Hand-over note: visit to a track contractor

The customer is a small firm that fits out works tunnels with transfer track, one site at a time. With each track it wants to supply a rail-guided, battery-driven transfer cart with a lifting deck, about 20 a year. The sites differ; the cart shouldn't. It runs in under a load that waits on stands, lifts it off, and sets it down elsewhere.

- Load: 20 t, flat underneath, at least 2.5 m long. Its centre may be 250 mm off across and 400 mm along at once.
- Stands: 1,500 mm clear between them, load's underside 810 mm above the rail. Pass under with 50 mm to spare; lift 80 mm clear within 60 s.
- Deck at least 4.0 x 1.1 m. Cart at most 7.0 m long, and 6.5 t empty for the site cranes.
- Track: 24 kg/m rail, 51 mm head, gauge 900 mm, sunk flush in the floor, flange grooves 45 wide and 35 deep. All but the wheels stays 40 mm off the floor.
- Travel: 18 m/min loaded, both ways. Start on 0.5%; stay put on 2% with the power off.
- Supply: 48 V, and 2.2 kW for travel, as on their other vehicles. One charge covers 12 loaded runs of 100 m and the empty returns.
- The tunnels drip, and the floor is hosed.
- The driver walks alongside or stands well clear. Anyone at either end or side must be able to stop the cart. No foot or hand may be trapped under the deck (ISO 13854).
- With the power dead, the crew must get the load down and tow the cart out. Changing the battery, nobody lifts more than 25 kg by hand.

Price is middle of the range: they'll pay for reliability, not for finish.

We are a general steel and machine builder: welding, painting, machining, sheet work, sawing, tube bending and assembly, with suppliers for castings, forgings, gears, heat treatment, galvanising, mouldings, hydraulics and electronics.

## Design

## What stands and track fix

The lowered deck may stand at most 760 above the rail, and the raised load must be at 890 or more. I take 730 lowered and a 200 stroke. The spare stroke covers the deck's sag and uneven corners.

The load weighs 196 kN. I allow 5.9 t for the cart and 1.4 t for its deck. The worst corner takes the off-centre load both ways:

- **Cylinder**, 365 out and 1,700 along: 49 x (1 + 250/365) x (1 + 400/1,700) + 3.4 = 106 kN. The opposite corner keeps 15 kN.
- **Bearing**, 572 out: 49 x 1.44 x 1.24 + 14.5 = 102 kN.

## Main choices

| Choice | Taken | Weighed | Why it loses |
|---|---|---|---|
| Main beams | Outside the wheels | Inside them | Cylinders could then stand only about 255 out, so a load 250 off leaves the far pair almost nothing |
| Lift | Four cylinders | Four screw jacks | Their shafts must cross the battery bay; at 30% efficiency they need 210 kN x 0.2 m / 60 s / 0.3 = 2.3 kW |
| Keeping level | Piston flow divider | Gear flow divider | Corners run at 21 and 3 MPa; 3% slip would be 6 mm a lift |
| Driven axles | One | Two | On wet rail (0.1) the lighter-loaded axle still grips with 10 kN; starting takes 6.4 |
| Final drive | Foot-mounted reducer and spur gears | Hollow reducer on the axle | Its bore must pass a 95 wheel seat, so the bore sets its size, not the torque |

## Chassis and deck

Each main beam is a box of two 15 webs, 480 high, between 20 flanges. If one side's whole load, 141 kN, stood at one point 400 from the middle, the moment is 141 x 1.3 x 2.1 / 3.4 = 113 kN m. At the cable holes that gives at most 63 MPa.

Cross beams of 160 x 25 on edge join the boxes. Two straddle each axle and carry a seat plate for cylinders and guides. The lowered deck stands on four pads there and on four posts on the mid beams, so the cylinders rest.

The deck is a 10 plate on four 150 x 100 x 10 hollow sections. A centred load 2.5 m long gives 105 kN m between the cylinders, and 105 / 670 cm³ = 157 MPa. Off centre, the near half takes 84%, so up to 264 MPa. S355 would leave 355 / 264 = 1.34 where lifting gear asks 1.5; hence S420 for the sections, with 1.59. Sag is about 12 centred and 20 on the near side.

## Wheelsets and final drive

Wheels of 350 tread and 390 flange run 20 deep in the grooves. Bearings sit outside them, 97 from the rail's centre: 102 kN x 97 = 9.9 kN m on the 95 seat. Less its keyseat this has 75.6 cm³, so 131 MPa in rotating bending before notch effects. That calls for tempered 42CrMo4. A keyed shrink seat raises the stress about 2.5 times, close to what this steel endures, so fatigue has to be worked out; thicker seats can keep the bearings, but the gear's bore must grow with them.

| Axis | Needs | Has |
|---|---|---|
| Travel | 254 kN x (1% rolling + 0.5%) x 0.175 m = 667 N m; 1,120 when starting at 0.1 m/s² | 14 x 54 x 47/31 x 0.85 = 974 N m rated, 1,948 peak |
| Reducer output | 28 x 54 = 1,512 N m peak, before its losses | 1,500 N m |
| Gear teeth | 1,948 / 0.1175 = 16.6 kN | Module 5, 60 face, hardened; root and flank strength to be worked out (ISO 6336) |
| Parking brake | 254 kN x 2% x 0.175 = 889 N m | 25 x 81.9 = 2,047 N m |
| Lift | 210 kN | 302 kN at the pump's 15 MPa relief |

A 40 doubler under the drive bed, welded to both lower flanges, holds the gears' centres. I estimate 0.3 movement at peak torque against 0.55 that the backlash allows; this is still to be measured.

## Lifting level

An 80 bore takes 106 kN at 21 MPa, of the cylinder's 31.5. The next size down, 63, would need 34. The four cylinders take 4.0 L, which 6 L/min gives in 40 s. Each divider chamber holds 1.16 L and a cylinder takes 1.01.

Counterbalance valves bolt straight to the cylinders, so a burst hose can't drop the deck. Floating saddles keep side load off the rods. Four 60 posts in bronze bushes take it, and hang in the deck by crowned heads, so that the deck's bending doesn't reach them.

## Pieces, materials and processes

| Pieces | Material | Process and what it asks |
|---|---|---|
| Webs, ribs, cross beams, beds, seat plates, bulkheads | S355 | Laser-cut, welded; threads tapped in the plate |
| Flanges, pads, stops, rests | S355 | Sawn flat bar; bearing pads drilled from one jig after welding |
| Deck sections | S420 | Sawn hollow section |
| Deck plates, nose frames, covers, tray | S235 | Laser-cut, and folded where needed; corner reliefs |
| Wheels | 42CrMo4 | Sand-cast with drafted recesses, machined, treads hardened |
| Axles | 42CrMo4 | Milled and ground; conical shoulders |
| Gear, pinion | 42CrMo4 | Turned, hobbed, hardened |
| Bearing housings | S355 | Flame-cut from 80 plate, milled, bore ground |
| Guide housings, caps, post heads | C45 | Turned |
| Guide posts, bushes | Shaft steel, phosphor bronze | Ground bar sawn; turned |

At 20 carts a year, cut and folded steel needs no tooling. Only the 80 wheels justify a pattern. Motor, brake, reducer, bearings, cylinders, valves, pump, cells and switchgear are bought.

## Power, cables and stopping

Twenty-four 2 V cells of 210 Ah stand between the axles. Travel takes 24 x 5 min x 55 A = 110 Ah and the lifts about 12, so some 120 of 210 Ah a charge, plus the controls.

A fuse sits on the plus pole itself. Power runs in steel conduit on the left, signals on the right, into a gasketed box in the front nose. Hoses of DN6 bend at R90, where 75 is allowed.

Stop buttons stand at both ends, at all four corners and on the four vent skirts. With the corners alone, someone beside the middle would be 3 m from a button; the skirts bring one within 1.14 m. Their contacts reach 52 behind the skirt, where the beam is only 40 away, so they stand in its middle air ways. Both terminal boxes are full, so each skirt's lead runs through a steel tube in the beam to the button at its corner, in series with it; 0.48 m of slack lets the skirt be stood aside.

All the buttons share a two-channel loop with the radio's stop; it cuts both motors, sets the brake and centres the valve.

## Building and servicing

Weld and paint the chassis, then fit wheelsets, gearmotor, hydraulics, battery, electrics, deck and covers. The guide housings are tightened last, with the deck on its props, so that each finds its post.

Four props, turned by a key from outside, hold the empty deck 190 up for work beneath. A hand pump lowers or raises the deck without power; a full lift takes 4.0 L / 20 cm³ = 200 double strokes. Threaded side knobs take hoist rings for lifting or towing, and the brake has a lockable hand release.

## Check against the brief

| Target | Verdict |
|---|---|
| 20 t, off centre | Met by calculation, but for the axles' fatigue and the beams under the rest posts; proof load to follow |
| 1,500 between stands | Met: 1,382 over the stop buttons on the skirts |
| 50 to spare underneath | Met: 80 |
| 80 clear of stands | Met: about 94 after 20 sag and a corner 5 behind |
| Lift in 60 s | Met: 40 s |
| Deck 4.0 x 1.1 m | Met: 4.5 x 1.3 m |
| Length 7.0 m | Met: 6,362 over the stop buttons |
| Mass 6.5 t | 5.9 t estimated; to be weighed |
| Rail, gauge and grooves | Met if the floor nowhere stands above the rail, since the treads reach 9 past its head: flanges 24 wide, 20 deep, 6 play a side |
| 40 off the floor | Met: 45 under the gear shield |
| 18 m/min | Met: 20 |
| Start on 0.5%, hold on 2% | Met by calculation, but for the gear teeth's strength, with 1% rolling resistance assumed |
| 48 V, 2.2 kW | Met |
| 12 runs a charge | Met by calculation; to be tested |
| Wet tunnel | To be spray-tested, the skirts' stop contacts above all: they stand in open air ways, where hose water can reach them, and need a sealed housing before the test |
| Work it from beside or afar | Not yet: socket and receiver are built in, but the pendant on a 5 m lead and the radio transmitter, both hold-to-run and with a stop, still have to go on the parts list |
| Stop from ends and sides | Met: a button at each end and corner, and two more along each side, so that one is within 1.14 m of anyone beside the cart |
| No trapping | **Missed** |
| Load down and tow, power dead | **Missed** between the stands, with under 0.1 m free a side: pump, brake release and a towing eye must be reached from an end. Elsewhere met by hand pump, brake release and side knobs, where 0.45 m is free beside the cart for the pump's lever; two vent skirts come off first |
| 25 kg by hand | Met: a cell weighs 13 kg; its way out under the propped deck, with the trip edge on, is to be tried |
| Middle price | Not costed |

The gap under the deck closes to 30 and has no bellows or trip edge. Lowering is hold-to-run with the horn sounding, and halts with 120 left until a fresh press. The site must still keep people away. A trip edge round the deck's whole rim must stop the lowering, and along the sides hang lower than the deck's sections, which reach 45 below the rim and would meet a hand first. Its fit, with 75 free under the rim there and 35 at the ends, and the deck's overrun have to be worked out.

Other weak spots:

- A short off-centre load on the lowered deck may put an estimated 124 kN on one rest post, and 234 MPa at its beam's conduit hole. Both are to be tested, but at 25 thick S355 yields at 345, and 345 / 234 = 1.47 is short of 1.5, so that beam must first be made thicker.
- The reducer has no reserve at peak torque. Starting takes only 1,120 of the 1,948 N m, so the controller's current limit is to be set below the peak.
- The props hold only an empty deck.

Not yet in the model, and each holds up release:

- trip edge
- pump, brake release and towing eye at an end: where they fit in a nose, and how a pull there frees the brake, have to be worked out
- axle seats
- thicker cross beams under the rest posts
- sealed housings for the skirts' stop contacts
- pendant and radio transmitter

design.py (build123d, millimetres) builds the pieces and their assembly, and ends with product, the parts list, where each made piece names the folder of its shop programs. Part 1 of 5:

FILE: design.py
"""Rail-guided battery transfer cart: 20 t, four flanged wheels, one driven axle, hydraulic lifting deck.

x runs across, y along the cart (the control nose is at -y), z up from the wheels' flange tips.
A station is a distance from the cart's middle along y. Upright plates have their origin on the floor line.
"""

import math
from functools import cache

from build123d import *


# ---- Outer form
HALF_L, HALF_W, CORNER = 3150, 650, 90
SKIRT_Z, NOSE_TOP, DECK_TOP = 70, 650, 750
SHEET, SHEET_R, RELIEF, SEAM = 3, 3, 3, 2
LID_RIM, LID_PLAY = 30, 3
PANEL_TOP = NOSE_TOP - LID_RIM - SEAM
PANEL_HALF = 535
SKIRT_X, LEDGE_X = 660, 665
RAMP = (1940, 2050)  # stations between which the side steps in to the nose's width
SKIRT_SEAMS = (790, 1490)
VENT_W, VENT_H, VENT_PITCH = 180, 260, 210
VENT_Y = sum(SKIRT_SEAMS) / 2
TRUNNION_Y, TRUNNION_Z = 2180, 490
SOCKET_Y, SOCKET_Z, SOCKET_D, SOCKET_PITCH = 270, 235, 50, 62

# ---- End panels and nose sides
DEVICE_THREAD, DEVICE_HOLE = 22, 22.5  # IEC 60947-5-1 mounting hole
PANEL_PITCH, PANEL_ROWS = 225, (110, 270, 430, 590)
PANEL_SCREWS = [(k * PANEL_PITCH, z) for z, ks in zip(PANEL_ROWS, ((-2, 0, 2), (-2, 2), (-2, 2), range(-2, 3))) for k in ks]
STOP_AT, BUTTONS_AT, SENSOR_AT = (0, 475), ((-220, 475), (220, 475)), (107, 158)
LAMP_AT, LAMP_OPENING, LAMP_DEPTH = (0, 285), 132, 40
CONTROLS_AT, CONTROLS_OPENING, CONTROLS_DEPTH, LEGEND_T = (200, 298), 186, 50, 2
CONTROLS = {"Pilot lamp": [(-52, 42)], "Key switch": [(-50, -22)], "Battery meter": [(35, 48)], "Mode selector": [(35, 0)], "Control socket": [(45, -48), (-10, -66)]}
CONTROL_HOLES = [p for points in CONTROLS.values() for p in points]
SIDE_STOP_AT, MARKER_AT = (2985, 375), (2970, 545)
ANTENNA_AT = (2700, 520)  # outside the shell, on two opposite nose sides
SIDE_SCREW_Y, SIDE_SCREW_Z = (2330, 2600, 2870), (110, 595)
STEM_SHORT, STEM_LONG, BLOCK_L, SELECTOR_BLOCK_L = 14, 20, 50, 78  # threaded stems and contact blocks

# ---- Wheelsets: 24 kg/m rail sunk flush in the floor, gauge 900
AXLE_Y, JOURNAL_D, WHEEL_BORE, NECK_D, GEAR_BORE, COLLAR_D = 1700, 90, 95, 100, 105, 110
SHRINK_FIT, BEARING_FIT = 0.09, 0.03  # s6 under the hubs, which go on at 180 C, and n6 under the inner rings
SHOULDER, SHOULDER_ANGLE = 2.5, 30  # each hub's lead-in stops on a cone of the axle
SHOULDER_SLOPE = math.tan(math.radians(SHOULDER_ANGLE))
TREAD_D, FLANGE_D, FLANGE_T, WHEEL_W, WHEEL_X = 350, 390, 24, 90, 420
WHEEL_HUB_D, WHEEL_RIM_D, WHEEL_WEB, WHEEL_DRAFT, WEB_HOLE_D = 150, 280, 40, 5, 6.6
WHEEL_ROOT_R, FLANGE_CHAMFER = 3, 4
AXLE_Z = FLANGE_D / 2
WHEEL_KEY, GEAR_KEY = (25, 14, 70, 9), (28, 16, 70, 10)  # DIN 6885 A
WHEEL_KEYWAY, GEAR_KEYWAY = WHEEL_BORE / 2 + 5.4, GEAR_BORE / 2 + 6.4
BEARING_X, BEARING_D, BEARING_W = 552, 160, 40  # 22218
HOUSING_BORE = BEARING_D + 0.04  # G7: the outer ring slides in, and the cap shuts it in
AXLE_HALF = BEARING_X + BEARING_W - 1
SPACER_D, SEAL_D, SEAL_W, SEAL_LIP_D, SEAL_LIP = 110, 130, 12, 116, 4
HOUSING_X, HOUSING_W, HOUSING_D = 534, 78, 200
FOOT_L, FOOT_T, FOOT_Z, FOOT_BOLTS, SPOT_FACE = 320, 35, 110, (135, 20), 1
CAP_T, CAP_PCD, CAP_ROOM_D, CAP_WALL, CAP_THREAD = 12, 180, 140, 8, 18
CAP_SPIGOT = HOUSING_X + HOUSING_W - BEARING_X - BEARING_W - 0.2
END_PLATE_D, END_PLATE_T, END_PCD, AXLE_THREAD = 108, 12, 54, 24
CENTRE_D, CENTRE_DEPTH, CENTRE_SINK = 6, 14, 14  # the axles are ground between centres
LOCK_WASHER_T = {12: 2, 16: 3}
LEAD_IN = 1

# ---- Box beams
BEAM_HALF, SPLICE_Y = 2230, SKIRT_SEAMS[0]
WEB_T, WEB_X, WEB_Z = 15, (527, 602), (110, 590)
BEAM_X, BEAM_OUT = BEARING_X + BEARING_W / 2, WEB_X[1] + WEB_T
FLANGE_BAR, TOP_FLANGE_W, LOW_FLANGE_W = 20, 150, 120
NOTCH_HALF, PAD_W, PAD_T, FOOT_PLAY, SHEAR_STOP = 180, 110, 40, 0.2, (12, 15, 80)
SHIM_T = 3  # picked from 0.5 to 6, so that the four treads lie in one plane
NOTCH_TOP = AXLE_Z + FOOT_Z + SHIM_T + PAD_T
POST_W, POST_PITCH, POST_THREAD, END_POST_W, END_POST_Y = 60, 30, 14, 40, 2100
POST_D, END_POST_D = SKIRT_X - SHEET - BEAM_OUT, HALF_W - SHEET - BEAM_OUT
SKIRT_TOP, SKIRT_SCREW_Z = WEB_Z[1] - SEAM, (140, 555)
VENT_Z = (SKIRT_Z + SKIRT_TOP) / 2
GRILLE_T, SLOT_H, SLOT_PITCH, RIVETS_AT = 2, 8, 16, (280, 146)
STOP_LAND = 80  # plain strip across the middle vent, for a stop button
CABLE_WAY = 130  # room for the lugs on isolator and charging socket
TRUNNION_D, TRUNNION_HEAD, TRUNNION_CHAMFER, TRUNNION_STEPS, TRUNNION_THREAD = 60, 65, 3, (100, 158), 40

# ---- Cross members
CROSS_H, CROSS_T, CROSS_Z = 160, 25, 485
BRIDGE_GAP, BAY_Y = 80, 480
RIB_Y = (BAY_Y, SPLICE_Y, AXLE_Y - NOTCH_HALF - WEB_T / 2, AXLE_Y + NOTCH_HALF + WEB_T / 2)
PLATE_T = 20
SEAT_Z, BED_TOP = CROSS_Z + CROSS_H / 2 + PLATE_T, WEB_Z[0] + PLATE_T
CONDUIT_X, CONDUIT_D, CONDUIT_WALL = 465, 60, 3
WELD_PLAY = 0.3  # a pin or tube lies on the bottom of its hole for welding
MID_CONDUIT_HALF, END_CONDUIT_Y = 700, (1500, 2280)
STOP_CONDUIT_D, STOP_CONDUIT_WALL, STOP_CONDUIT_Y, STOP_CONDUIT_Z = 20, 2, (1490, 2270), 430  # in the box beams, under the trunnions

# ---- Nose frames
NOSE_Y, FRAME_T, FRAME_Z, FLOOR_Z = BEAM_HALF + PLATE_T, 10, (80, NOSE_TOP - SHEET), 90
FRAME_X, FRAME_Y = HALF_W - SHEET - FRAME_T, HALF_L - SHEET - FRAME_T
FRAME_CORNER, GUSSET_L, GUSSET_Z, SIDE_WINDOW_TOP = 81, 66, 610, 570
LID_RAIL_T, LID_RAIL_R, LID_RAIL_L, LID_RAIL_H, LID_RAIL_PLAY = 4, 5, 600, 80, 5
LID_RAIL_X, LID_LIP, LID_LIP_ANGLE, LID_SLOT = FRAME_X - LID_RAIL_PLAY, 28, 30, (20, 12)
LID_Y, LID_RIB, LID_RIB_Y, LID_SLIDE = NOSE_Y + SEAM, (6, 50), (2345, 2615, 2885), 40  # the lid slides away from the deck before it is lifted
LID_NUT_X, LID_NUT_Y, LID_NUT_HOLE, LID_NUT_H, LID_NUT_PILOT = 540, (2400, 2940), 12.5, 8, 1.1  # weld nuts DIN 929 M10, for two people's T-handles
HORN_AT, TRACK_SWITCH_AT = (0, 3020), (570, 2700)

# ---- Final drive: module 5, 31 to 47 teeth, behind a reducer of ratio 54
MODULE, PINION_TEETH, GEAR_TEETH, BACKLASH, REDUCER_RATIO = 5, 31, 47, 0.2, 54
PINION_RISE = 75
PINION_Y = AXLE_Y - math.sqrt((MODULE * (PINION_TEETH + GEAR_TEETH) / 2) ** 2 - PINION_RISE**2)
PINION_Z = AXLE_Z + PINION_RISE
GEAR_X, GEAR_FACE, GEAR_W, GEAR_HUB_D = 68, 60, 90, 160
PINION_X, PINION_FACE, PINION_W, PINION_HUB_D = 30, 65, 101, 85
SHAFT_D, SHAFT_L, SHAFT_KEY = 50, 100, (14, 9, 80, 5.5)  # DIN 6885 A
PINION_KEYWAY = SHAFT_D / 2 + 3.8
WASHER_D, WASHER_T = 70, 8
REDUCER_X, REDUCER_HALF, REDUCER_FLANGE = -80, 100, 280
REDUCER_BOLTS = [(x, y) for x in (-118, 118) for y in (-160, 70)]
REDUCER_DOWELS = [(-118, -100), (118, 10)]
MOTOR_PCD, MOTOR_SPIGOT, MOTOR_FLANGE, MOTOR_FLANGE_T = 215, 180, 250, 14  # IEC 100 B5
MOTOR_SHAFT, MOTOR_KEY, MOTOR_L, TAIL_D = (28, 60), (8, 7, 50, 4), 330, 25
BRAKE_KEY, BRAKE_KEY_Z = (8, 7, 18, 4), -MOTOR_L - 11
MOTOR_BOX = (170, 145, 25)  # distance from the flange, height over the axis, half the glands' pitch
MOTOR_D, FAN_D, COWL_D, COWL_WALL, COWL_MOUTH, COWL_SCREW = 160, 180, 200, 1.5, 290, 320  # the air leaves between cowl and motor, over the fins
BRAKE_D, BRAKE_PCD, BRAKE_L, ENCODER_L, ENCODER_EARS = 150, 132, 60, 18, 46
RELEASE_Z, RELEASE_L = -29, 390  # the brake's hand release ends at an air way of the left beam
RELEASE_SWITCH_W, RELEASE_SWITCH_Z, BRAKE_FITTINGS_R = 28, (-59, -42), 92
BRAKE_LEAD, ENCODER_LEAD = 372, 399
GUARD_X, GUARD_W, GUARD_T, GUARD_R = 111, 102, 6, 8
GUARD_Y, GUARD_PROFILE = 1420, [(-60, 0), (0, 0), (0, 238), (380, 238), (412, 206)]
GUARD_SCREWS = [(-42, -22), (-42, 22)]
SHIELD_X, SHIELD_Z, SHIELD_W, SHIELD_L, SHIELD_H, SHIELD_SCREW = 115, 65, 108, 360, 70, 25
SHIELD_WING, SHIELD_BACK_Z = 81, (105, 330)
DRIVE_BED_Y, PUMP_BED_Y, BATTERY_BED_HALF = (1000, 1480, 1630), (560, 1400), 460
TONGUE_HALF, WELD_LAND = 140, 10
DOUBLER_T, DOUBLER_Y, DOUBLER_TONGUE_HALF, DOUBLER_WINDOW = 40, 1180, 90, 50  # peak torque moves the gears' centres 0.3, of the 0.55 that the backlash allows

# ---- Deck
DECK_T, DECK_R, DECK_EDGE, DECK_SEAM_Y, DECK_GAP = 10, 12, 65, 1890, 3
NOSING_T, NOSING_R = 20, 12
APRON_HALF, APRON_Y = 610, 2150
RAIL_W, RAIL_H, RAIL_WALL = 150, 100, 10  # hollow section; the inner two are welded together and carry the ribs' moment across
RAIL_X, RAIL_Z = (RAIL_W / 2, APRON_HALF - RAIL_W / 2), DECK_TOP - DECK_T - RAIL_H
BAY_X, BAY_W = sum(RAIL_X) / 2, RAIL_X[1] - RAIL_X[0] - RAIL_W
LIFT_PAD_L, LIFT_PAD_T, POCKET_D, SADDLE_RECESS, TIE_RECESS, PLUG_D = 220, 40, 82, 6, 15, 28
LIFT_PAD_Z = DECK_TOP - DECK_T - LIFT_PAD_T
REST_X, REST_W, REST_T, REST_POST_L = 385, 70, 25, RAIL_Z - CROSS_Z - CROSS_H / 2  # 245 in from the ledge, over which the lowered deck leaves 30 everywhere
DECK_RIB_Y = (BAY_Y, 1025, AXLE_Y - (LIFT_PAD_L + WEB_T) / 2, AXLE_Y + (LIFT_PAD_L + WEB_T) / 2)  # the first and the last lie on the rests

# ---- Lift
STROKE, CYLINDER_X, CYLINDER_BORE, CYLINDER_D, ROD_D, SADDLE_D = 200, 365, 80, 100, 56, 80
CYLINDER_BOLTS = [(x, y) for x in (-35, 35) for y in (-68, 68)]
CYLINDER_FLANGE, CYLINDER_FLANGE_T, PORT_Z, PORT_Y, PORT_D, VALVE_L, HOSE_PITCH = (110, 170), 25, -305, 44, 16.66, 75, 36  # port G3/8
GUIDE_X, GUIDE_D, GUIDE_BORE, GUIDE_FLANGE, GUIDE_FLANGE_T, GUIDE_PCD, GUIDE_SPAN = 230, 90, 70, 150, 20, 120, (-50, 75)
GUIDE_FLOAT, GUIDE_WASHER_T = 2, 4  # each housing finds its post, and is tightened with the deck on its props
GUIDE_POST_D, GUIDE_POST_L, GUIDE_POST_THREAD, GUIDE_POST_LEAD = 60, 394, 34, 3
HEAD_D, HEAD_H, HEAD_CROWN, HEAD_PLAY, POST_SOCKET = 80, 24, 6, 2, 8
HEAD_TOP_D, HEAD_DOME = 26, 1
KEEPER_W, KEEPER_T, KEEPER_BORE, KEEPER_PITCH, KEEPER_THREAD = 110, 8, 66, 84, 16
BUSH_L, BUSH_FLANGE, BUSH_FLANGE_T = 45, 80, 5
SWITCH_D, SWITCH_GAP, SWITCH_THREAD, SWITCH_L = 18, 4, 80, 95  # the gap is half the range, set by thread and lock nut
SWITCH_AHEAD = 5  # the post's end has left the whole face of the upper switch this far before the stroke's end
HIGH_SWITCH_Z = LIFT_PAD_Z + POST_SOCKET - GUIDE_POST_L + STROKE - SWITCH_AHEAD - SWITCH_D / 2
PUMP_Y, PUMP_AXIS, PUMP_BOLTS = 1190, 120, [(x, y) for x in (-85, 85) for y in (-25, 25)]
PUMP_STUDS, PUMP_PORT_Z, PUMP_VALVE = (25, -180, 205), 195, (-35, 0, 265)
PUMP_PORTS = ((12, 18), (28, -18), (44, 18))  # raise, tank and lower, alike on the power unit and on the divider
CHAMBER_D, CHAMBER_L, DIVIDER_WALL, DIVIDER_HEAD, DIVIDER_BLOCK = 145, 135, 40, 80, 160  # bore 125, rod 40 and stroke 105 give 1.16 L, of which a cylinder takes 1.01
DIVIDER_Y, DIVIDER_HALF, DIVIDER_FOOT, DIVIDER_RAIL, BOSS_H = 730, 2 * CHAMBER_L + 1.5 * DIVIDER_WALL + DIVIDER_HEAD, 8, (70, 40), 10
DIVIDER_AXIS, DIVIDER_H = DIVIDER_FOOT + DIVIDER_BLOCK / 2, DIVIDER_FOOT + DIVIDER_BLOCK + DIVIDER_RAIL[1]
DIVIDER_BOLTS, TIE_ROD_PITCH = [(x, y) for x in (-290, 290) for y in (-95, 95)], 124
LOWERING_VALVE_AT, CARTRIDGE_THREAD = (-35, 0), 30
HAND_PUMP_X, HAND_PUMP_BOLTS, HAND_PORT_X, HAND_PORT_Z = -470, [(0, -65), (0, 65)], (40, -75), (30, 60, 90)  # lower, tank and raise, on the hand pump and on the power unit

# ---- Service props: they stand the empty deck 190 up, and bear the cylinders' pull as well
PROP_X, PROP_Z, PROP_W, PROP_T, PROP_H, PROP_TAIL, PROP_LEAN = 484, 550, 50, 25, 280, 48, 5
PROP_HOLE, PROP_SHAFT_D, PROP_COLLAR_D, PROP_SPIGOT, PROP_PLAY, PROP_END = 25, 35, 45, 6, 0.5, 652
PROP_HEX, PROP_HEX_DEPTH, PROP_PILOT, PROP_PIN, PROP_STOP_W, PROP_KEY_HOLE = 14, 16, (14.5, 20), (8, 50), 30, 20

# ---- Battery: 24 cells of 2 V and 210 Ah
CELL_L, CELL_PITCH, CELL_H, POLE_H, CELL_ROWS, LINK_T = 198, 65, 405, 32, 12, 3
POLE_X = (CELL_PITCH / 2, CELL_L - CELL_PITCH / 2)
CELL_Y = [(k - (CELL_ROWS - 1) / 2) * CELL_PITCH for k in range(CELL_ROWS)]
TRAY_HALF_W, TRAY_HALF_L, TRAY_H = CELL_L + 1 + SHEET, CELL_ROWS * CELL_PITCH / 2 + 1, 300
TRAY_SIDE_H = 120  # a cell lifts over it, tips outward and leaves under the propped deck
TRAY_END_T, TRAY_END_R, TRAY_LEG, TRAY_HOLE, TRAY_SCREW_X = 6, 8, 60, 42, 150
CELL_Z = BED_TOP + SHEET
POLE_Z = CELL_Z + CELL_H + POLE_H
FUSE_STUD = (-28, -68, 17)

# ---- Runs of hose and of 35 mm2 cable on the beds
HOSE_D, HOSE_R, HOSE_END = 13, 90, 50  # EN 857 2SC DN6, 40 MPa, which bends to R75; each crimped end is straight
POWER_D, CLIP_WALL, CLIP_EAR = 12, 3, 12
HOSE_LANES = (CYLINDER_X - HOSE_PITCH / 2, CYLINDER_X + HOSE_PITCH / 2)
BED_LANES, PLUS_LANE, CROSSING_Y = (450, 475), -280, -585

# ---- Electrical box in the front nose
BOX_Y, BOX_L, BOX_W, BOX_H, MOUNT_H, GEAR_PLATE_T = 2710, 860, 380, 170, 30, 8
BOX_FLOOR = SHEET + GEAR_PLATE_T
BOX_Z = FLOOR_Z + FRAME_T + MOUNT_H
BOX_MOUNTS = [(x, y) for x in (-400, 400) for y in (-160, 160)]
GASKET_W, GASKET_T, GASKET_GAP = 10, 5, 3.5  # foam, squeezed 30% when the lid stops on its blocks
LID_BLOCK, LID_BLOCK_H, LID_BLOCK_Y, LID_BLOCK_THREAD = 20, 30, 120, 12
BOX_LID_H, BOX_LID_TOP, BOX_LID_PLAY = 30, BOX_H + GASKET_GAP + SHEET, 3
FOOT_PLATE, EAR = 4, 8
UNITS = {  # place on the mounting plate, then length, width and height
    "Main contactor": ((-370, 30), (56, 80, 70)), "Pump contactor": ((-270, 30), (56, 80, 70)),
    "Motor controller": ((-75, 0), (180, 150, 70)), "Converter": ((-290, -120), (130, 80, 45)), "Control fuse": ((-370, -45), (50, 26, 30)),
    "Safety relay": ((80, -110), (45, 100, 90)), "Radio receiver": ((82, 90), (60, 90, 50)), "Terminal strip": ((275, 110), (250, 44, 50)),
}
STUD_Y, STUD_D, STUD_H, STUD_TOP, CONTROLLER_STUDS = (52, 8), 12, 80, 90, (-130, -70, -10)
POWER_GLANDS = (UNITS["Main contactor"][0][0], UNITS["Pump contactor"][0][0], *CONTROLLER_STUDS)
GLAND_PITCH, SIGNAL_H = 38, 40
ANTENNA_JACKS = (-GLAND_PITCH / 2, GLAND_PITCH / 2)
AERIAL_GLANDS, SIGNAL_GLANDS = [UNITS["Radio receiver"][0][0] + x for x in ANTENNA_JACKS], [161 + GLAND_PITCH * k for k in range(7)]
STROKE_GLANDS, STROKE_H = SIGNAL_GLANDS[-2:], SIGNAL_H + GLAND_PITCH
GLAND_THREAD, HEADER_H = 15, 9
BOARD_AT, BOARD_L, BOARD_W, BOARD_T, STANDOFF_H = (280, -25), 180, 110, 1.6, 16
BOARD_HOLES = [(x, y) for x in (-83, 0, 83) for y in (-48, 48)]
PLUGS = {"inputs": (-42, 45), "outputs": (41, 45), "supply": (-62, -45), "controller": (-28, -45), "radio": (24, -45), "safety": (58, -45), "strokes": (66, -24)}
TERMINAL_BOX, TERMINAL_BOX_Z, TERMINAL_EAR, SOCKET_L = (320, 100, 60), 480, 62, 10
TERMINAL_PORTS = [(36 * (k - 3.5), z) for k in range(8) for z in (-22, 22)]

CLEAR = {4: 4.5, 5: 5.5, 6: 6.6, 8: 9, 10: 11, 12: 13.5, 16: 17.5, 20: 22}  # ISO 273, medium
PITCH = {4: 0.7, 5: 0.8, 6: 1, 8: 1.25, 10: 1.5, 12: 1.75, 16: 2, 20: 2.5, 24: 3}

X, Y, Z = Vector(1, 0, 0), Vector(0, 1, 0), Vector(0, 0, 1)
CUT, BOTH = Mode.SUBTRACT, (1, -1)
MESH = Vector(0, PINION_Y - AXLE_Y, PINION_RISE).normalized()  # the line of centres, on which the keys lie


# ---------------------------------------------------------------- Features
def at(origin, z_dir=Z, x_dir=None):
    return Location(Plane(origin, x_dir=x_dir, z_dir=z_dir))


def ring(pcd, count, start=0):
    return [(pcd / 2 * math.cos(a), pcd / 2 * math.sin(a)) for a in (math.radians(start + 360 * k / count) for k in range(count))]


def moved(points, dx, dy):
    return [(x + dx, y + dy) for x, y in points]


def rect(x0, x1, y0, y1, r=0, mode=Mode.ADD):
    with Locations(((x0 + x1) / 2, (y0 + y1) / 2)):
        RectangleRounded(x1 - x0, y1 - y0, r, mode=mode) if r else Rectangle(x1 - x0, y1 - y0, mode=mode)


def pierce(points, d):
    with Locations(*points):
        Circle(d / 2, mode=CUT)


def block(x0, x1, y0, y1, z0, z1, mode=Mode.ADD):
    with Locations((x0, y0, z0)):
        Box(x1 - x0, y1 - y0, z1 - z0, align=Align.MIN, mode=mode)


def rounds(d, z0, z1, places=((0, 0),), mode=Mode.ADD):
    """A round boss, or a hole, from z0 to z1 at each place."""
    with Locations(*places), Locations((0, 0, (z0 + z1) / 2)):
        Cylinder(d / 2, z1 - z0, mode=mode)


def prism(flats, z0, z1, sides=6, mode=Mode.ADD):
    with BuildSketch(Plane.XY.offset(z0)) as s:
        RegularPolygon(flats / 2, sides, major_radius=False)
    extrude(s.sketch, z1 - z0, mode=mode)


def half_section(*points):
    """The (radius, z) outline of a round piece."""
    with BuildSketch(Plane.XZ) as s:
        Polygon(*points, align=None)
    return s.sketch


def drill_depth(d, depth):
    return depth + 3 * PITCH[d]


def tap_blind(places, d, depth):
    """Blind tapped holes that run down the places' z, with the drill's point below."""
    r, low = (d - PITCH[d]) / 2, drill_depth(d, depth)
    with BuildPart() as hole:
        revolve(half_section((0, 0), (0, -low - 0.6 * r), (r, -low), (r, -depth), (d / 2, -depth), (d / 2, 0)), Axis.Z)
    with Locations(*places):
        add(hole.part, mode=CUT)


def fold(points, t, r, y0, y1):
    """Folded sheet from y0 to y1: its underside follows the (x, z) points, and the metal lies to their left."""
    under = [Vector(*p) for p in points]
    ways = [(b - a).normalized() for a, b in zip(under, under[1:])]
    lefts = [Vector(-w.Y, w.X) for w in ways]
    mitres = [lefts[0], *((a + b) / (1 + a.dot(b)) for a, b in zip(lefts, lefts[1:])), lefts[-1]]
    over = [p + m * t for p, m in zip(under, mitres)]
    with BuildSketch(Plane.XZ.offset(-y1)) as s:
        Polygon(*under, *over[::-1], align=None)
        for k in range(1, len(points) - 1):
            up = ways[k - 1].cross(ways[k]).Z > 0
            fillet(s.vertices().sort_by_distance(under[k])[0], r + t if up else r)
            fillet(s.vertices().sort_by_distance(over[k])[0], r if up else r + t)
    extrude(s.sketch, y1 - y0)


def oblong(length, width):
    return [(-length / 2, -width / 2), (length / 2, -width / 2), (length / 2, width / 2), (-length / 2, width / 2)]


def pan_layout(outline, plain=None):
    """A pan's flat floor, its relieved corners, and for each wall: its root's two ends, and how far bend and wall stop short of each."""
    points, count = [Vector(*p) for p in outline], len(outline)
    ways = [(points[(k + 1) % count] - points[k]).normalized() for k in range(count)]
    inset = [0 if k == plain else SHEET + SHEET_R for k in range(count)]
    floor = [points[k] + (ways[k] * inset[k - 1] - ways[k - 1] * inset[k]) / ways[k - 1].cross(ways[k]).Z for k in range(count)]
    closed = [bool(inset[k] and inset[k - 1]) for k in range(count)]
    short = [(RELIEF, 0.3 - SHEET_R * math.tan(math.radians(ways[k].get_angle(ways[k - 1]) / 2))) if closed[k] else (0, 0) for k in range(count)]
    walls = [(floor[k], floor[(k + 1) % count], short[k], short[(k + 1) % count]) for k in range(count) if inset[k]]
    return floor, [p for p, c in zip(floor, closed) if c], walls


def pan(outline, height, plain=None):
    """A pan of cover sheet: walls folded up from every edge but the plain one, with round reliefs at the corners."""
    floor, corners, walls = pan_layout(outline, plain)
    with BuildSketch() as s:
        Polygon(*floor, align=None)
        pierce(corners, 2 * RELIEF)
    extrude(s.sketch, SHEET)
    outer = SHEET + SHEET_R
    for a, b, short_a, short_b in walls:
        way = (b - a).normalized()
        with BuildSketch(Plane(b - way * short_b[0], way.cross(Z), -way)) as bend:
            with Locations((0, outer)):
                Circle(outer)
                Circle(SHEET_R, mode=CUT)
            rect(0, outer, 0, outer, mode=Mode.INTERSECT)
        extrude(bend.sketch, (b - a).length - short_a[0] - short_b[0])
        with BuildSketch(Plane(b - way * short_b[1], way.cross(Z), -way)) as wall:
            rect(SHEET_R, outer, outer, height)
        extrude(wall.sketch, (b - a).length - short_a[1] - short_b[1])


def keyseat(radius, z, key):
    """A closed keyseat on the +x side of a shaft."""
    width, _, length, depth = key
    with BuildSketch(Plane((radius - depth, 0, z), Z, X)) as s:
        SlotOverall(length, width)
    extrude(s.sketch, depth, mode=CUT)


def teeth(count):
    """Involute teeth of 20 degrees, the first on +x, with the root fillet that the hob's rounded tip leaves."""
    pitch, angle, nose = MODULE * count / 2, math.radians(20), 0.2 * MODULE
    base, root, tip = pitch * math.cos(angle), pitch - 1.25 * MODULE, pitch + MODULE
    thick, deep = (math.pi * MODULE / 2 - BACKLASH) / (2 * pitch), pitch - root - nose
    foot = thick + (deep * math.tan(angle) + nose / math.cos(angle)) / pitch
    involute = lambda r: math.sqrt((r / base) ** 2 - 1) - math.acos(base / r)
    polar = lambda r, a: (r * math.cos(a), r * math.sin(a))
    fillet_points = []
    for roll in (f * deep / math.tan(angle) for f in (0, 0.1, 0.25, 0.5, 1)):
        reach = 1 + nose / math.hypot(deep, roll)
        fillet_points.append((math.hypot(pitch - deep * reach, roll * reach), foot + roll / pitch - math.atan2(roll * reach, pitch - deep * reach)))
    form = fillet_points[-1][0]
    flank_points = [(r, thick + involute(pitch) - involute(r)) for r in (form + (tip - form) * f for f in (0, 0.1, 0.25, 0.45, 0.7, 1))]
    with BuildSketch() as tooth:
        with BuildLine():
            curves = [Spline(*[polar(r, side * a) for r, a in points]) for points in (flank_points, fillet_points) for side in BOTH]
            ThreePointArc(curves[0] @ 1, (tip, 0), curves[1] @ 1)
            Polyline(polar(root, foot), polar(root - 1, foot), polar(root - 1, -foot), polar(root, -foot))
        make_face()
    with BuildSketch() as s:
        Circle(root)
        with PolarLocations(0, count):
            add(tooth.sketch)
    return s.sketch


def bore(d, length):
    """A through bore with a lead-in at both ends."""
    r = d / 2
    revolve(half_section((0, 0), (r + LEAD_IN, 0), (r, LEAD_IN), (r, length - LEAD_IN), (r + LEAD_IN, length), (0, length)), Axis.Z, mode=CUT)


def hub_bore(d, length):
    """The same, with a cone at z = 0 for the axle's shoulder."""
    r = d / 2
    revolve(half_section((0, 0), (r + SHOULDER, 0), (r, SHOULDER / SHOULDER_SLOPE), (r, length - LEAD_IN), (r + LEAD_IN, length), (0, length)), Axis.Z, mode=CUT)


def flat_bar(width, thick, length):
    with BuildPart() as p:
        Box(length, width, thick, align=(Align.CENTER, Align.CENTER, Align.MIN))
    return p.part


def tube(d, wall, length):
    with BuildPart() as p:
        with BuildSketch():
            Circle(d / 2)
            Circle(d / 2 - wall, mode=CUT)
        extrude(amount=length)
    return p.part


VENTS = [k * VENT_PITCH for k in (-1, 0, 1)]
END_FLANGE_L = BEAM_HALF - AXLE_Y - NOTCH_HALF
PAD_HOLES = [(i * FOOT_BOLTS[0], j * FOOT_BOLTS[1]) for i in BOTH for j in BOTH]
POST_HOLES = [(side * POST_PITCH / 2, z) for side in BOTH for z in SKIRT_SCREW_Z]
END_POST_HOLES = [(0, z) for z in SKIRT_SCREW_Z]
CROSS_SWITCH = (HIGH_SWITCH_Z - CROSS_Z, GUIDE_X)
BEAM_CLIP = at((POLE_X[0], -BAY_Y, CROSS_Z + CROSS_H / 2))  # holds the minus lead off the beam's edge
CROSS_CLIP = at((CROSS_H / 2, -POLE_X[0] - POWER_D / 2 - CLIP_EAR, CROSS_T / 2), X)
SEAT_CYLINDER_HOLES = [p for side in BOTH for p in moved(CYLINDER_BOLTS, side * CYLINDER_X, 0)]
SEAT_GUIDE_HOLES = [p for side in BOTH for p in moved(ring(GUIDE_PCD, 4, 45), side * GUIDE_X, 0)]
SEAT_SWITCH = (RAIL_X[0], 0)
BULKHEAD_HOLES = [(0, TERMINAL_BOX_Z + side * TERMINAL_EAR) for side in BOTH]
DRIVE_BED_BOLTS, DRIVE_BED_DOWELS = moved(REDUCER_BOLTS, REDUCER_X, 0), moved(REDUCER_DOWELS, REDUCER_X, 0)
DRIVE_BED_GUARD = [(GUARD_X + y, GUARD_Y + x - PINION_Y) for x, y in GUARD_SCREWS]
PUMP_BED_BOLTS = PUMP_BOLTS + moved(DIVIDER_BOLTS, 0, PUMP_Y - DIVIDER_Y) + moved(HAND_PUMP_BOLTS, HAND_PUMP_X, PUMP_Y - VENT_Y)
HORN_EARS = [(-55, 0), (55, 0)]
BATTERY_BED_HOLES = [(i * TRAY_SCREW_X, j * (TRAY_HALF_L + TRAY_HOLE)) for i in BOTH for j in BOTH]
HOSE_CLIPS = [at((side * x, y, BED_TOP), Z, X * side * ear) for side in BOTH for x, ear in zip(HOSE_LANES, (-1, 1)) for y in (-250, 350, 1060)]
CABLE_CLIPS = [at((x, y, BED_TOP), Z, ear) for x, ear, ys in ((BED_LANES[0], -X, (-20, -400)), (BED_LANES[1], X, (-20, -400, -750, -1100)), (-BED_LANES[1], -X, (-680,)), (PLUS_LANE, X, (-330,))) for y in ys]
CABLE_CLIPS += [at((x, CROSSING_Y, BED_TOP), Z, -Y) for x in (350, -150)]
CLIP_SCREWS = [(clip * Pos(d / 2 + CLIP_EAR, 0)).position for d, clips in ((HOSE_D, HOSE_CLIPS), (POWER_D, CABLE_CLIPS)) for clip in clips]
DRIVE_BED_CLIPS = [(p.X, p.Y - PINION_Y) for p in CLIP_SCREWS if p.Y > BATTERY_BED_HALF]
PUMP_BED_CLIPS = [(p.X, p.Y + PUMP_Y) for p in CLIP_SCREWS if p.Y < -BATTERY_BED_HALF]
BATTERY_BED_CLIPS = [(p.X, p.Y) for p in CLIP_SCREWS if abs(p.Y) < BATTERY_BED_HALF]
DRIVE_BED_SHIELD = [at((SHIELD_X + side * SHIELD_SCREW, DRIVE_BED_Y[1] - PINION_Y, PLATE_T / 2), Y) for side in BOTH]
FLOOR_HOLES = moved(BOX_MOUNTS, 0, NOSE_Y - BOX_Y) + moved(HORN_EARS, HORN_AT[0], NOSE_Y - HORN_AT[1])
SIDE_FRAME_HOLES = [(y - NOSE_Y, z) for z in SIDE_SCREW_Z for y in SIDE_SCREW_Y]


@cache
def make_mid_web():
    with BuildPart() as p:
        with BuildSketch():
            rect(-SPLICE_Y, SPLICE_Y, *WEB_Z)
            pierce([(end * SOCKET_Y, SOCKET_Z) for end in BOTH], CABLE_WAY)
        extrude(amount=WEB_T)
    return p.part


@cache
def make_end_web():
    """Origin under the axle."""
    with BuildPart() as p:
        with BuildSketch():
            rect(SPLICE_Y - AXLE_Y, BEAM_HALF - AXLE_Y, *WEB_Z)
            rect(-NOTCH_HALF, NOTCH_HALF, 0, NOTCH_TOP, mode=CUT)  # takes the bearing pad
            pierce([(VENT_Y + y - AXLE_Y, VENT_Z) for y in VENTS], 150)  # air ways
            pierce([(TRUNNION_Y - AXLE_Y, TRUNNION_Z + WELD_PLAY)], TRUNNION_D + 2 * WELD_PLAY)
            pierce([(VENT_Y - AXLE_Y, PROP_Z)], PROP_SHAFT_D + PROP_PLAY)
        extrude(amount=WEB_T)
    return p.part


@cache
def make_top_flange():
    return flat_bar(TOP_FLANGE_W, FLANGE_BAR, 2 * BEAM_HALF)


@cache
def make_mid_flange():
    return flat_bar(LOW_FLANGE_W, FLANGE_BAR, 2 * (AXLE_Y - NOTCH_HALF))


@cache
def make_end_flange():
    return flat_bar(LOW_FLANGE_W, FLANGE_BAR, END_FLANGE_L)


@cache
def make_beam_rib():
    half = (WEB_X[1] - WEB_X[0] - WEB_T) / 2
    with BuildPart() as p:
        with BuildSketch():
            rect(-half, half, *WEB_Z)
            pierce([(0, STOP_CONDUIT_Z)], 24)  # vents the box, and lets the stop conduit through
        extrude(amount=WEB_T)
    return p.part


@cache
def make_bearing_pad():
    """One jig, set square on the finished frame, places the bolt holes and shear stops of all four."""
    with BuildPart() as p:
        block(-NOTCH_HALF, NOTCH_HALF, -PAD_W / 2, PAD_W / 2, 0, PAD_T)
        rounds(20, 0, PAD_T, PAD_HOLES, CUT)  # M20
    return p.part


@cache
def make_shear_stop():
    """Welded at its ends and its back; the face toward the housing's foot stays clean."""
    return flat_bar(*SHEAR_STOP)


@cache
def make_foot_shim():
    with BuildPart() as p:
        with BuildSketch():
            RectangleRounded(FOOT_L - 4, HOUSING_W, 3)
            pierce(PAD_HOLES, CLEAR[20])
        extrude(amount=SHIM_T)
    return p.part


def post(width, depth, holes):
    with BuildPart() as p:
        block(-width / 2, width / 2, *WEB_Z, 0, depth)
        tap_blind([(x, z, depth) for x, z in holes], 8, POST_THREAD)
    return p.part


@cache
def make_skirt_post():
    return post(POST_W, POST_D, POST_HOLES)


@cache
def make_end_post():
    return post(END_POST_W, END_POST_D, END_POST_HOLES)


@cache
def make_rest_pad():
    return flat_bar(REST_T, RAIL_Z - SEAT_Z, REST_W)


@cache
def make_rest_post():
    """Bears on the top edge of a cross beam, flush with both its faces, with a fillet weld across each end."""
    return flat_bar(REST_T, REST_POST_L, REST_W)


TRUNNION_PROFILE = [(TRUNNION_D / 2 - LEAD_IN, 0), (TRUNNION_D / 2, LEAD_IN), (TRUNNION_D / 2, TRUNNION_STEPS[0]), (TRUNNION_HEAD / 2, TRUNNION_STEPS[0]),
                    (TRUNNION_HEAD / 2, TRUNNION_STEPS[1] - TRUNNION_CHAMFER), (TRUNNION_HEAD / 2 - TRUNNION_CHAMFER, TRUNNION_STEPS[1])]


@cache
def make_trunnion():
    """Its face stands beyond ledge and deck, and takes a 4 t swivel hoist ring, to lift from a spreader or to tow; the skirts stay on."""
    with BuildPart() as p:
        revolve(half_section((0, 0), *TRUNNION_PROFILE, (0, TRUNNION_STEPS[1])), Axis.Z)
        tap_blind([(0, 0, TRUNNION_STEPS[1])], 24, TRUNNION_THREAD)  # M24 for the hoist ring
    return p.part


@cache
def make_cross_beam():
    """Stands on edge between the inner webs, with a fillet weld of 10 on both faces at each end."""
    with BuildPart() as p:
        with BuildSketch():
            Rectangle(CROSS_H, 2 * WEB_X[0])
            pierce([(WELD_PLAY, side * CONDUIT_X) for side in BOTH], CONDUIT_D + 2 * WELD_PLAY)
            pierce([CROSS_SWITCH], SWITCH_D)  # M18 x 1
        extrude(amount=CROSS_T)
        tap_blind([CROSS_CLIP], 8, POST_THREAD)
    return p.part


@cache
def make_seat_plate():
    with BuildPart() as p:
        with BuildSketch():
            RectangleRounded(1000, 270, 15)
            pierce([(side * CYLINDER_X, 0) for side in BOTH], CYLINDER_D + 2)
            pierce([(side * GUIDE_X, 0) for side in BOTH], GUIDE_D + 2 * GUIDE_FLOAT)
            pierce(SEAT_CYLINDER_HOLES, 12)  # M12
            pierce(SEAT_GUIDE_HOLES, 10)  # M10
            pierce([SEAT_SWITCH], SWITCH_D)  # M18 x 1
        extrude(amount=PLATE_T)
    return p.part


@cache
def make_bulkhead():
    with BuildPart() as p:
        with BuildSketch() as s:
            rect(SHEET - HALF_W, HALF_W - SHEET, FRAME_Z[0], NOSE_TOP)
            fillet(s.vertices().group_by(Axis.Y)[-1], SHEET_R)
            pierce([(side * CONDUIT_X, CROSS_Z + WELD_PLAY) for side in BOTH], CONDUIT_D + 2 * WELD_PLAY)
            pierce([(side * BEAM_X, STOP_CONDUIT_Z + WELD_PLAY) for side in BOTH], STOP_CONDUIT_D + 2 * WELD_PLAY)
            pierce(BULKHEAD_HOLES, 8)  # M8
        extrude(amount=PLATE_T)
    return p.part


@cache
def make_drive_bed():
    """Origin under the pinion shaft."""
    front, back, tongue = (y - PINION_Y for y in DRIVE_BED_Y)
    with BuildPart() as p:
        with BuildSketch() as s:
            rect(-WEB_X[0], WEB_X[0], front, back)
            rect(REDUCER_X - TONGUE_HALF, REDUCER_X + TONGUE_HALF, back, tongue)
            fillet(s.vertices().group_by(Axis.Y)[-1], 15)
            pierce(DRIVE_BED_BOLTS, CLEAR[16])
            pierce(DRIVE_BED_DOWELS, 12)  # reamed with the reducer's foot once the backlash is set
            pierce(DRIVE_BED_GUARD, 10)  # M10
            pierce(DRIVE_BED_CLIPS, 8)  # M8
        extrude(amount=PLATE_T)
        tap_blind(DRIVE_BED_SHIELD, 8, POST_THREAD)
    return p.part


@cache
def make_bed_doubler():
    """Welded under the drive bed all round, and to both lower flanges; origin under the pinion shaft."""
    half = BEAM_X - LOW_FLANGE_W / 2
    back, tongue = (y - WELD_LAND - PINION_Y for y in DRIVE_BED_Y[1:])
    left, right = (Vector(p) for p in DRIVE_BED_BOLTS if p[1] < back)
    dowel = Vector(DRIVE_BED_DOWELS[0])
    with BuildPart() as p:
        with BuildSketch() as s:
            rect(-half, half, DOUBLER_Y - PINION_Y, back)
            rect(REDUCER_X - DOUBLER_TONGUE_HALF, REDUCER_X + DOUBLER_TONGUE_HALF, back, tongue)
            fillet([v for v in s.vertices() if abs(v.X) < half - 1], 20)
            with Locations((left + dowel) / 2):
                SlotCenterToCenter(dowel.Y - left.Y, DOUBLER_WINDOW, rotation=90, mode=CUT)
            pierce([right], DOUBLER_WINDOW)
        extrude(amount=DOUBLER_T)
    return p.part


@cache
def make_pump_bed():
    """Origin under the pump."""
    with BuildPart() as p:
        with BuildSketch():
            rect(-WEB_X[0], WEB_X[0], PUMP_Y - PUMP_BED_Y[1], PUMP_Y - PUMP_BED_Y[0])
            with Locations([(side * 310, 50) for side in BOTH]):
                RectangleRounded(240, 400, 40, mode=CUT)  # drains
            pierce(PUMP_BED_BOLTS, 10)  # M10
            pierce(PUMP_BED_CLIPS, 8)  # M8
        extrude(amount=PLATE_T)
    return p.part


@cache
def make_battery_bed():
    with BuildPart() as p:
        with BuildSketch():
            Rectangle(2 * WEB_X[0], 2 * BATTERY_BED_HALF)
            with Locations([(side * 340, 0) for side in BOTH]):
                RectangleRounded(140, 400, 40, mode=CUT)  # drains
            pierce(BATTERY_BED_HOLES, 10)  # M10
            pierce(BATTERY_BED_CLIPS, 8)  # M8
        extrude(amount=PLATE_T)
    return p.part


@cache
def make_mid_conduit():
    return tube(CONDUIT_D, CONDUIT_WALL, 2 * MID_CONDUIT_HALF)


@cache
def make_end_conduit():
    return tube(CONDUIT_D, CONDUIT_WALL, END_CONDUIT_Y[1] - END_CONDUIT_Y[0])


@cache
def make_stop_conduit():
    """Leads the cable of a skirt's stop button past the beam's ribs; welded to the bulkhead."""
    return tube(STOP_CONDUIT_D, STOP_CONDUIT_WALL, STOP_CONDUIT_Y[1] - STOP_CONDUIT_Y[0])


@cache
def make_nose_floor():
    with BuildPart() as p:
        with BuildSketch() as s:
            rect(-FRAME_X, FRAME_X, NOSE_Y - FRAME_Y, 0)
            chamfer(s.vertices().group_by(Axis.Y)[0], FRAME_CORNER)
            pierce(FLOOR_HOLES, 8)  # M8
            pierce([(TRACK_SWITCH_AT[0], NOSE_Y - TRACK_SWITCH_AT[1])], DEVICE_HOLE)
        extrude(amount=FRAME_T)
    return p.part


@cache
def make_side_frame():
    length = FRAME_Y - FRAME_CORNER - NOSE_Y
    with BuildPart() as p:
        with BuildSketch():
            rect(0, length, *FRAME_Z)
            rect(70, length - 40, FRAME_Z[0] + 55, SIDE_WINDOW_TOP, 25, CUT)
            pierce(SIDE_FRAME_HOLES, 8)  # M8
        extrude(amount=FRAME_T)
    return p.part


@cache
def make_end_frame():
    with BuildPart() as p:
        with BuildSketch():
            rect(FRAME_CORNER - FRAME_X, FRAME_X - FRAME_CORNER, *FRAME_Z)
            rect(-415, 415, FRAME_Z[0] + 55, 555, 25, CUT)
            pierce(PANEL_SCREWS, 8)  # M8
        extrude(amount=FRAME_T)
    return p.part


@cache
def make_nose_gusset():
    with BuildPart() as p:
        with BuildSketch():
            Polygon((FRAME_CORNER, 0), (FRAME_CORNER + GUSSET_L, 0), (0, FRAME_CORNER + GUSSET_L), (0, FRAME_CORNER), align=None)
        extrude(amount=FRAME_T)
    return p.part


# ---------------------------------------------------------------- Wheelsets and final drive
WHEEL_KEYS = [(side * (WHEEL_X + WHEEL_W / 2 + 2), (WHEEL_BORE + SHRINK_FIT) / 2, WHEEL_KEY) for side in BOTH]  # place, radius of the seat, key
GEAR_KEYS = [(GEAR_X + GEAR_W / 2 + 2, (GEAR_BORE + SHRINK_FIT) / 2, GEAR_KEY)]
END_HOLES, CAP_HOLES = ring(END_PCD, 3, 60), ring(CAP_PCD, 6)
AXLE_ENDS = [at((x, y, side * AXLE_HALF), Z * side) for side in BOTH for x, y in END_HOLES]
AXLE_CENTRES = [at((0, 0, side * AXLE_HALF), Z * side) for side in BOTH]
WEB_HOLES = ring((WHEEL_HUB_D + WHEEL_RIM_D) / 2, 8)
SPACER_L = BEARING_X - WHEEL_X - WHEEL_W
BEARING_SEAT = BEARING_X - HOUSING_X
HOUSING_BOLTS = [(x, BEAM_X - HOUSING_X + z) for x, z in PAD_HOLES]


def wheel_recesses():
    """The cast recess between hub and rim, on both faces."""
    hub, rim, deep = WHEEL_HUB_D / 2, WHEEL_RIM_D / 2, (WHEEL_W - WHEEL_WEB) / 2
    with BuildSketch(Plane.XZ) as s:
        Polygon((hub - WHEEL_DRAFT, -deep), (rim + WHEEL_DRAFT, -deep), (rim - WHEEL_DRAFT, deep), (hub + WHEEL_DRAFT, deep), align=None)
        fillet(s.vertices().group_by(Axis.Y)[-1], 12)
        mirror(about=Plane.XZ.offset(-WHEEL_W / 2))
    return s.sketch


@cache
def make_wheel():
    # Tread and flange are milled round, since the lathe swings 280
    tread, flange = TREAD_D / 2, FLANGE_D / 2
    with BuildPart() as p:
        with BuildSketch(Plane.XZ) as s:
            Polygon((0, 0), (flange - LEAD_IN, 0), (flange, LEAD_IN), (flange, FLANGE_T - FLANGE_CHAMFER), (flange - FLANGE_CHAMFER, FLANGE_T),
                    (tread, FLANGE_T), (tread, WHEEL_W - LEAD_IN), (tread - LEAD_IN, WHEEL_W), (0, WHEEL_W), align=None)
            fillet(s.vertices().sort_by_distance((tread, FLANGE_T))[0], WHEEL_ROOT_R)
        revolve(axis=Axis.Z)
        revolve(wheel_recesses(), Axis.Z, mode=CUT)
        rounds(WEB_HOLE_D, 0, WHEEL_W, WEB_HOLES, CUT)  # for screwing it to the mill's table
        hub_bore(WHEEL_BORE, WHEEL_W)
        block(0, WHEEL_KEYWAY, -WHEEL_KEY[0] / 2, WHEEL_KEY[0] / 2, 0, WHEEL_W, CUT)
    return p.part


def hub_seat(bore_d, z, width, before_d, after_d):
    """The (radius, z) outline of a shoulder, the seat of a hub that begins at z, and the cone that leads the hub onto it."""
    seat, end = (bore_d + SHRINK_FIT) / 2, z + width - LEAD_IN
    on_shoulder = lambda r: (r, z + (bore_d / 2 + SHOULDER - r) / SHOULDER_SLOPE)
    return [on_shoulder(before_d / 2), on_shoulder(seat), (seat, end), (after_d / 2, end + (seat - after_d / 2) / SHOULDER_SLOPE)]


def axle_end(body_d, side):
    """Wheel seat and journal, in rising z."""
    journal = JOURNAL_D + BEARING_FIT
    outline = [*hub_seat(WHEEL_BORE, WHEEL_X, WHEEL_W, body_d, journal), (journal / 2, AXLE_HALF - LEAD_IN / SHOULDER_SLOPE), (journal / 2 - LEAD_IN, AXLE_HALF)]
    return [(r, side * z) for r, z in outline[::side]]

DRIVE_AXLE_ENDS = axle_end(COLLAR_D, -1), [*hub_seat(GEAR_BORE, GEAR_X, GEAR_W, COLLAR_D, NECK_D), *axle_end(NECK_D, 1)]
IDLE_AXLE_ENDS = axle_end(NECK_D, -1), axle_end(NECK_D, 1)


def axle(ends, keys):
    # The steps are milled round and then ground, and their shoulders are cones, since the lathe takes 300 between centres
    r, sink = CENTRE_D / 2, CENTRE_SINK / 2
    with BuildPart() as centre:
        revolve(half_section((0, 0), (0, -CENTRE_DEPTH - 0.6 * r), (r, -CENTRE_DEPTH), (r, r - sink), (sink, 0)), Axis.Z)
    with BuildPart() as p:
        revolve(half_section((0, -AXLE_HALF), *ends[0], *ends[1], (0, AXLE_HALF)), Axis.Z)
        for z, radius, key in keys:
            keyseat(radius, z, key)
        tap_blind(AXLE_ENDS, 12, AXLE_THREAD)
        with Locations(*AXLE_CENTRES):
            add(centre.part, mode=CUT)
    return p.part


@cache
def make_drive_axle():
    return axle(DRIVE_AXLE_ENDS, WHEEL_KEYS + GEAR_KEYS)


@cache
def make_idle_axle():
    return axle(IDLE_AXLE_ENDS, WHEEL_KEYS)


def chamfered(d, z0, z1):
    """The (radius, z) outside of a disc with both edges broken."""
    return [(d / 2 - LEAD_IN, z0), (d / 2, z0 + LEAD_IN), (d / 2, z1 - LEAD_IN), (d / 2 - LEAD_IN, z1)]


SPACER_BORE = JOURNAL_D + 0.1


@cache
def make_axle_spacer():
    """Carries the lip seal."""
    with BuildPart() as p:
        revolve(half_section((0, 0), *chamfered(SPACER_D, 0, SPACER_L), (0, SPACER_L)), Axis.Z)
        hub_bore(SPACER_BORE, SPACER_L)
    return p.part


@cache
def make_axle_end_plate():
    with BuildPart() as p:
        revolve(half_section((0, 0), *chamfered(END_PLATE_D, 0, END_PLATE_T), (0, END_PLATE_T)), Axis.Z)
        rounds(CLEAR[12], 0, END_PLATE_T, END_HOLES, CUT)
    return p.part


def housing_outline(stock=0):
    """Boss and foot; stock is left on the foot's sole and ends."""
    with BuildSketch() as s:
        Circle(HOUSING_D / 2)
        rect(-HOUSING_D / 2, HOUSING_D / 2, 0, FOOT_Z)
        rect(-FOOT_L / 2 - stock, FOOT_L / 2 + stock, FOOT_Z - FOOT_T, FOOT_Z + stock)
        fillet([s.vertices().sort_by_distance((side * HOUSING_D / 2, FOOT_Z - FOOT_T))[0] for side in BOTH], 8)
    return s.sketch


@cache
def make_bearing_housing():
    with BuildPart() as p:
        extrude(housing_outline(), HOUSING_W)
        revolve(half_section((0, 0), (SEAL_LIP_D / 2, 0), (SEAL_LIP_D / 2, SEAL_LIP), (SEAL_D / 2, SEAL_LIP), (SEAL_D / 2, BEARING_SEAT - LEAD_IN), (SEAL_D / 2 + LEAD_IN, BEARING_SEAT),
                             (HOUSING_BORE / 2, BEARING_SEAT), (HOUSING_BORE / 2, HOUSING_W - LEAD_IN), (HOUSING_BORE / 2 + LEAD_IN, HOUSING_W), (0, HOUSING_W)), Axis.Z, mode=CUT)
        tap_blind([(x, y, HOUSING_W) for x, y in CAP_HOLES], 8, CAP_THREAD)
        bolts = [at((x, FOOT_Z - FOOT_T, z), Y) for x, z in HOUSING_BOLTS]
        rounds(CLEAR[20], 0, FOOT_T, bolts, CUT)
        rounds(33, -1, SPOT_FACE, bolts, CUT)
    return p.part


CAP_PROFILE = [(BEARING_D / 2 - 0.05 - LEAD_IN, -CAP_SPIGOT), (BEARING_D / 2 - 0.05, LEAD_IN - CAP_SPIGOT), (BEARING_D / 2 - 0.05, 0), *chamfered(HOUSING_D, 0, CAP_T)]


@cache
def make_bearing_cap():
    with BuildPart() as p:
        revolve(half_section((0, -CAP_SPIGOT), *CAP_PROFILE, (0, CAP_T)), Axis.Z)
        rounds(CAP_ROOM_D, -CAP_SPIGOT, CAP_T - CAP_WALL, mode=CUT)
        rounds(CLEAR[8], 0, CAP_T, CAP_HOLES, CUT)
        rounds(8, 0, CAP_T, mode=CUT)  # M8 x 1 for the grease nipple
    return p.part


@cache
def make_axle_gear():
    with BuildPart() as p:
        extrude(teeth(GEAR_TEETH), GEAR_FACE)
        revolve(half_section((0, GEAR_FACE), (GEAR_HUB_D / 2, GEAR_FACE), *chamfered(GEAR_HUB_D, 0, GEAR_W)[2:], (0, GEAR_W)), Axis.Z)
        hub_bore(GEAR_BORE, GEAR_W)
        block(0, GEAR_KEYWAY, -GEAR_KEY[0] / 2, GEAR_KEY[0] / 2, 0, GEAR_W, CUT)
    return p.part


@cache
def make_pinion():
    with BuildPart() as p:
        extrude(teeth(PINION_TEETH), PINION_FACE)
        revolve(half_section((0, PINION_FACE), (PINION_HUB_D / 2, PINION_FACE), *chamfered(PINION_HUB_D, 0, PINION_W)[2:], (0, PINION_W)), Axis.Z)
        bore(SHAFT_D, PINION_W)
        block(0, PINION_KEYWAY, -SHAFT_KEY[0] / 2, SHAFT_KEY[0] / 2, 0, PINION_W, CUT)
    return p.part


@cache
def make_pinion_washer():
    with BuildPart() as p:
        revolve(half_section((0, 0), *chamfered(WASHER_D, 0, WASHER_T), (0, WASHER_T)), Axis.Z)
        rounds(CLEAR[16], 0, WASHER_T, mode=CUT)
    return p.part


@cache
def make_gear_guard():
    with BuildPart() as p:
        fold(GUARD_PROFILE, GUARD_T, GUARD_R, -GUARD_W / 2, GUARD_W / 2)
        rounds(CLEAR[10], 0, GUARD_T, GUARD_SCREWS, CUT)
    return p.part


@cache
def make_guard_cheek():
    """Closes the guard's outer side; the axle leaves it by the open corner."""
    (_, top), (knee, _), (tail, drop) = GUARD_PROFILE[2:]
    axle_y, axle_z, clear = AXLE_Y - GUARD_Y, AXLE_Z - BED_TOP, NECK_D / 2 + 6
    with BuildPart() as p:
        with BuildSketch():
            Polygon((-GUARD_T, 8), (tail, 8), (tail, drop + GUARD_T), (knee, top + GUARD_T), (-GUARD_T, top + GUARD_T), align=None)
            rect(axle_y - clear, 2 * tail, -top, axle_z + clear, clear, CUT)
        extrude(amount=SHEET)
    return p.part


@cache
def make_gear_shield():
    """Keeps grit and feet off the gear from below, and drains at its corners."""
    with BuildPart() as p:
        pan(oblong(SHIELD_W, SHIELD_L), SHIELD_H)
        rounds(CLEAR[8], 0, SHEET, [at((side * SHIELD_SCREW, -SHIELD_L / 2, BED_TOP - PLATE_T / 2 - SHIELD_Z), Y) for side in BOTH], CUT)
    return p.part


SHIELD_BACK_PROFILE = [(-SHIELD_W / 2 - SHEET, SHIELD_WING), (-SHIELD_W / 2 - SHEET, 0), (SHIELD_W / 2 + SHEET, 0), (SHIELD_W / 2 + SHEET, SHIELD_WING)]


@cache
def make_shield_back():
    """Wraps the gear's teeth behind the axle, from the shield up to the guard."""
    with BuildPart() as p:
        fold(SHIELD_BACK_PROFILE, SHEET, SHEET_R, *SHIELD_BACK_Z)
    return p.part


# ---------------------------------------------------------------- Deck guides
GUIDE_HOLES, GUIDE_HOLE_D = ring(GUIDE_PCD, 4, 45), 10 + 2 * GUIDE_FLOAT
GUIDE_NIPPLE, GUIDE_WALL = at((0, GUIDE_D / 2, GUIDE_FLANGE_T + 8), Y), (GUIDE_D - GUIDE_BORE) / 2
GUIDE_PROFILE = [*chamfered(GUIDE_D, *GUIDE_SPAN)[:2], (GUIDE_D / 2, 0), *chamfered(GUIDE_FLANGE, 0, GUIDE_FLANGE_T), (GUIDE_D / 2, GUIDE_FLANGE_T), *chamfered(GUIDE_D, *GUIDE_SPAN)[2:]]
BUSH_D, BUSH_BORE = GUIDE_BORE + 0.1, GUIDE_POST_D + 0.3  # pressing closes the bore by 0.1
BUSH_PROFILE = [(BUSH_FLANGE / 2, 0), (BUSH_FLANGE / 2, BUSH_FLANGE_T), (BUSH_D / 2, BUSH_FLANGE_T), *chamfered(BUSH_D, 0, BUSH_L)[2:]]
POST_NOSE = [(GUIDE_POST_D / 2 - GUIDE_POST_LEAD, -GUIDE_POST_L), (GUIDE_POST_D / 2, GUIDE_POST_LEAD / SHOULDER_SLOPE - GUIDE_POST_L)]
HEAD_PROFILE = [(HEAD_D / 2 - LEAD_IN, 0), (HEAD_D / 2, HEAD_CROWN), (HEAD_D / 2, HEAD_H - HEAD_CROWN), (HEAD_D / 2 - LEAD_IN, HEAD_H - HEAD_DOME), (HEAD_TOP_D / 2, HEAD_H)]
POST_SEAT_D, KEEPER_HOLES = GUIDE_POST_D + 0.03, oblong(KEEPER_PITCH, KEEPER_PITCH)


@cache
def make_guide_housing():
    low, high = GUIDE_SPAN
    with BuildPart() as p:
        revolve(half_section((0, low), *GUIDE_PROFILE, (0, high)), Axis.Z)
        revolve(half_section((0, low), (GUIDE_BORE / 2 + LEAD_IN, low), (GUIDE_BORE / 2, low + LEAD_IN), (GUIDE_BORE / 2, high - LEAD_IN), (GUIDE_BORE / 2 + LEAD_IN, high), (0, high)), Axis.Z, mode=CUT)
        rounds(GUIDE_HOLE_D, 0, GUIDE_FLANGE_T, GUIDE_HOLES, CUT)
        rounds(8, -GUIDE_WALL - 1, 0, [GUIDE_NIPPLE], CUT)  # M8 x 1, into the room between the bushes
    return p.part


@cache
def make_guide_bush():
    with BuildPart() as p:
        revolve(half_section((0, 0), *BUSH_PROFILE, (0, BUSH_L)), Axis.Z)
        bore(BUSH_BORE, BUSH_L)
    return p.part
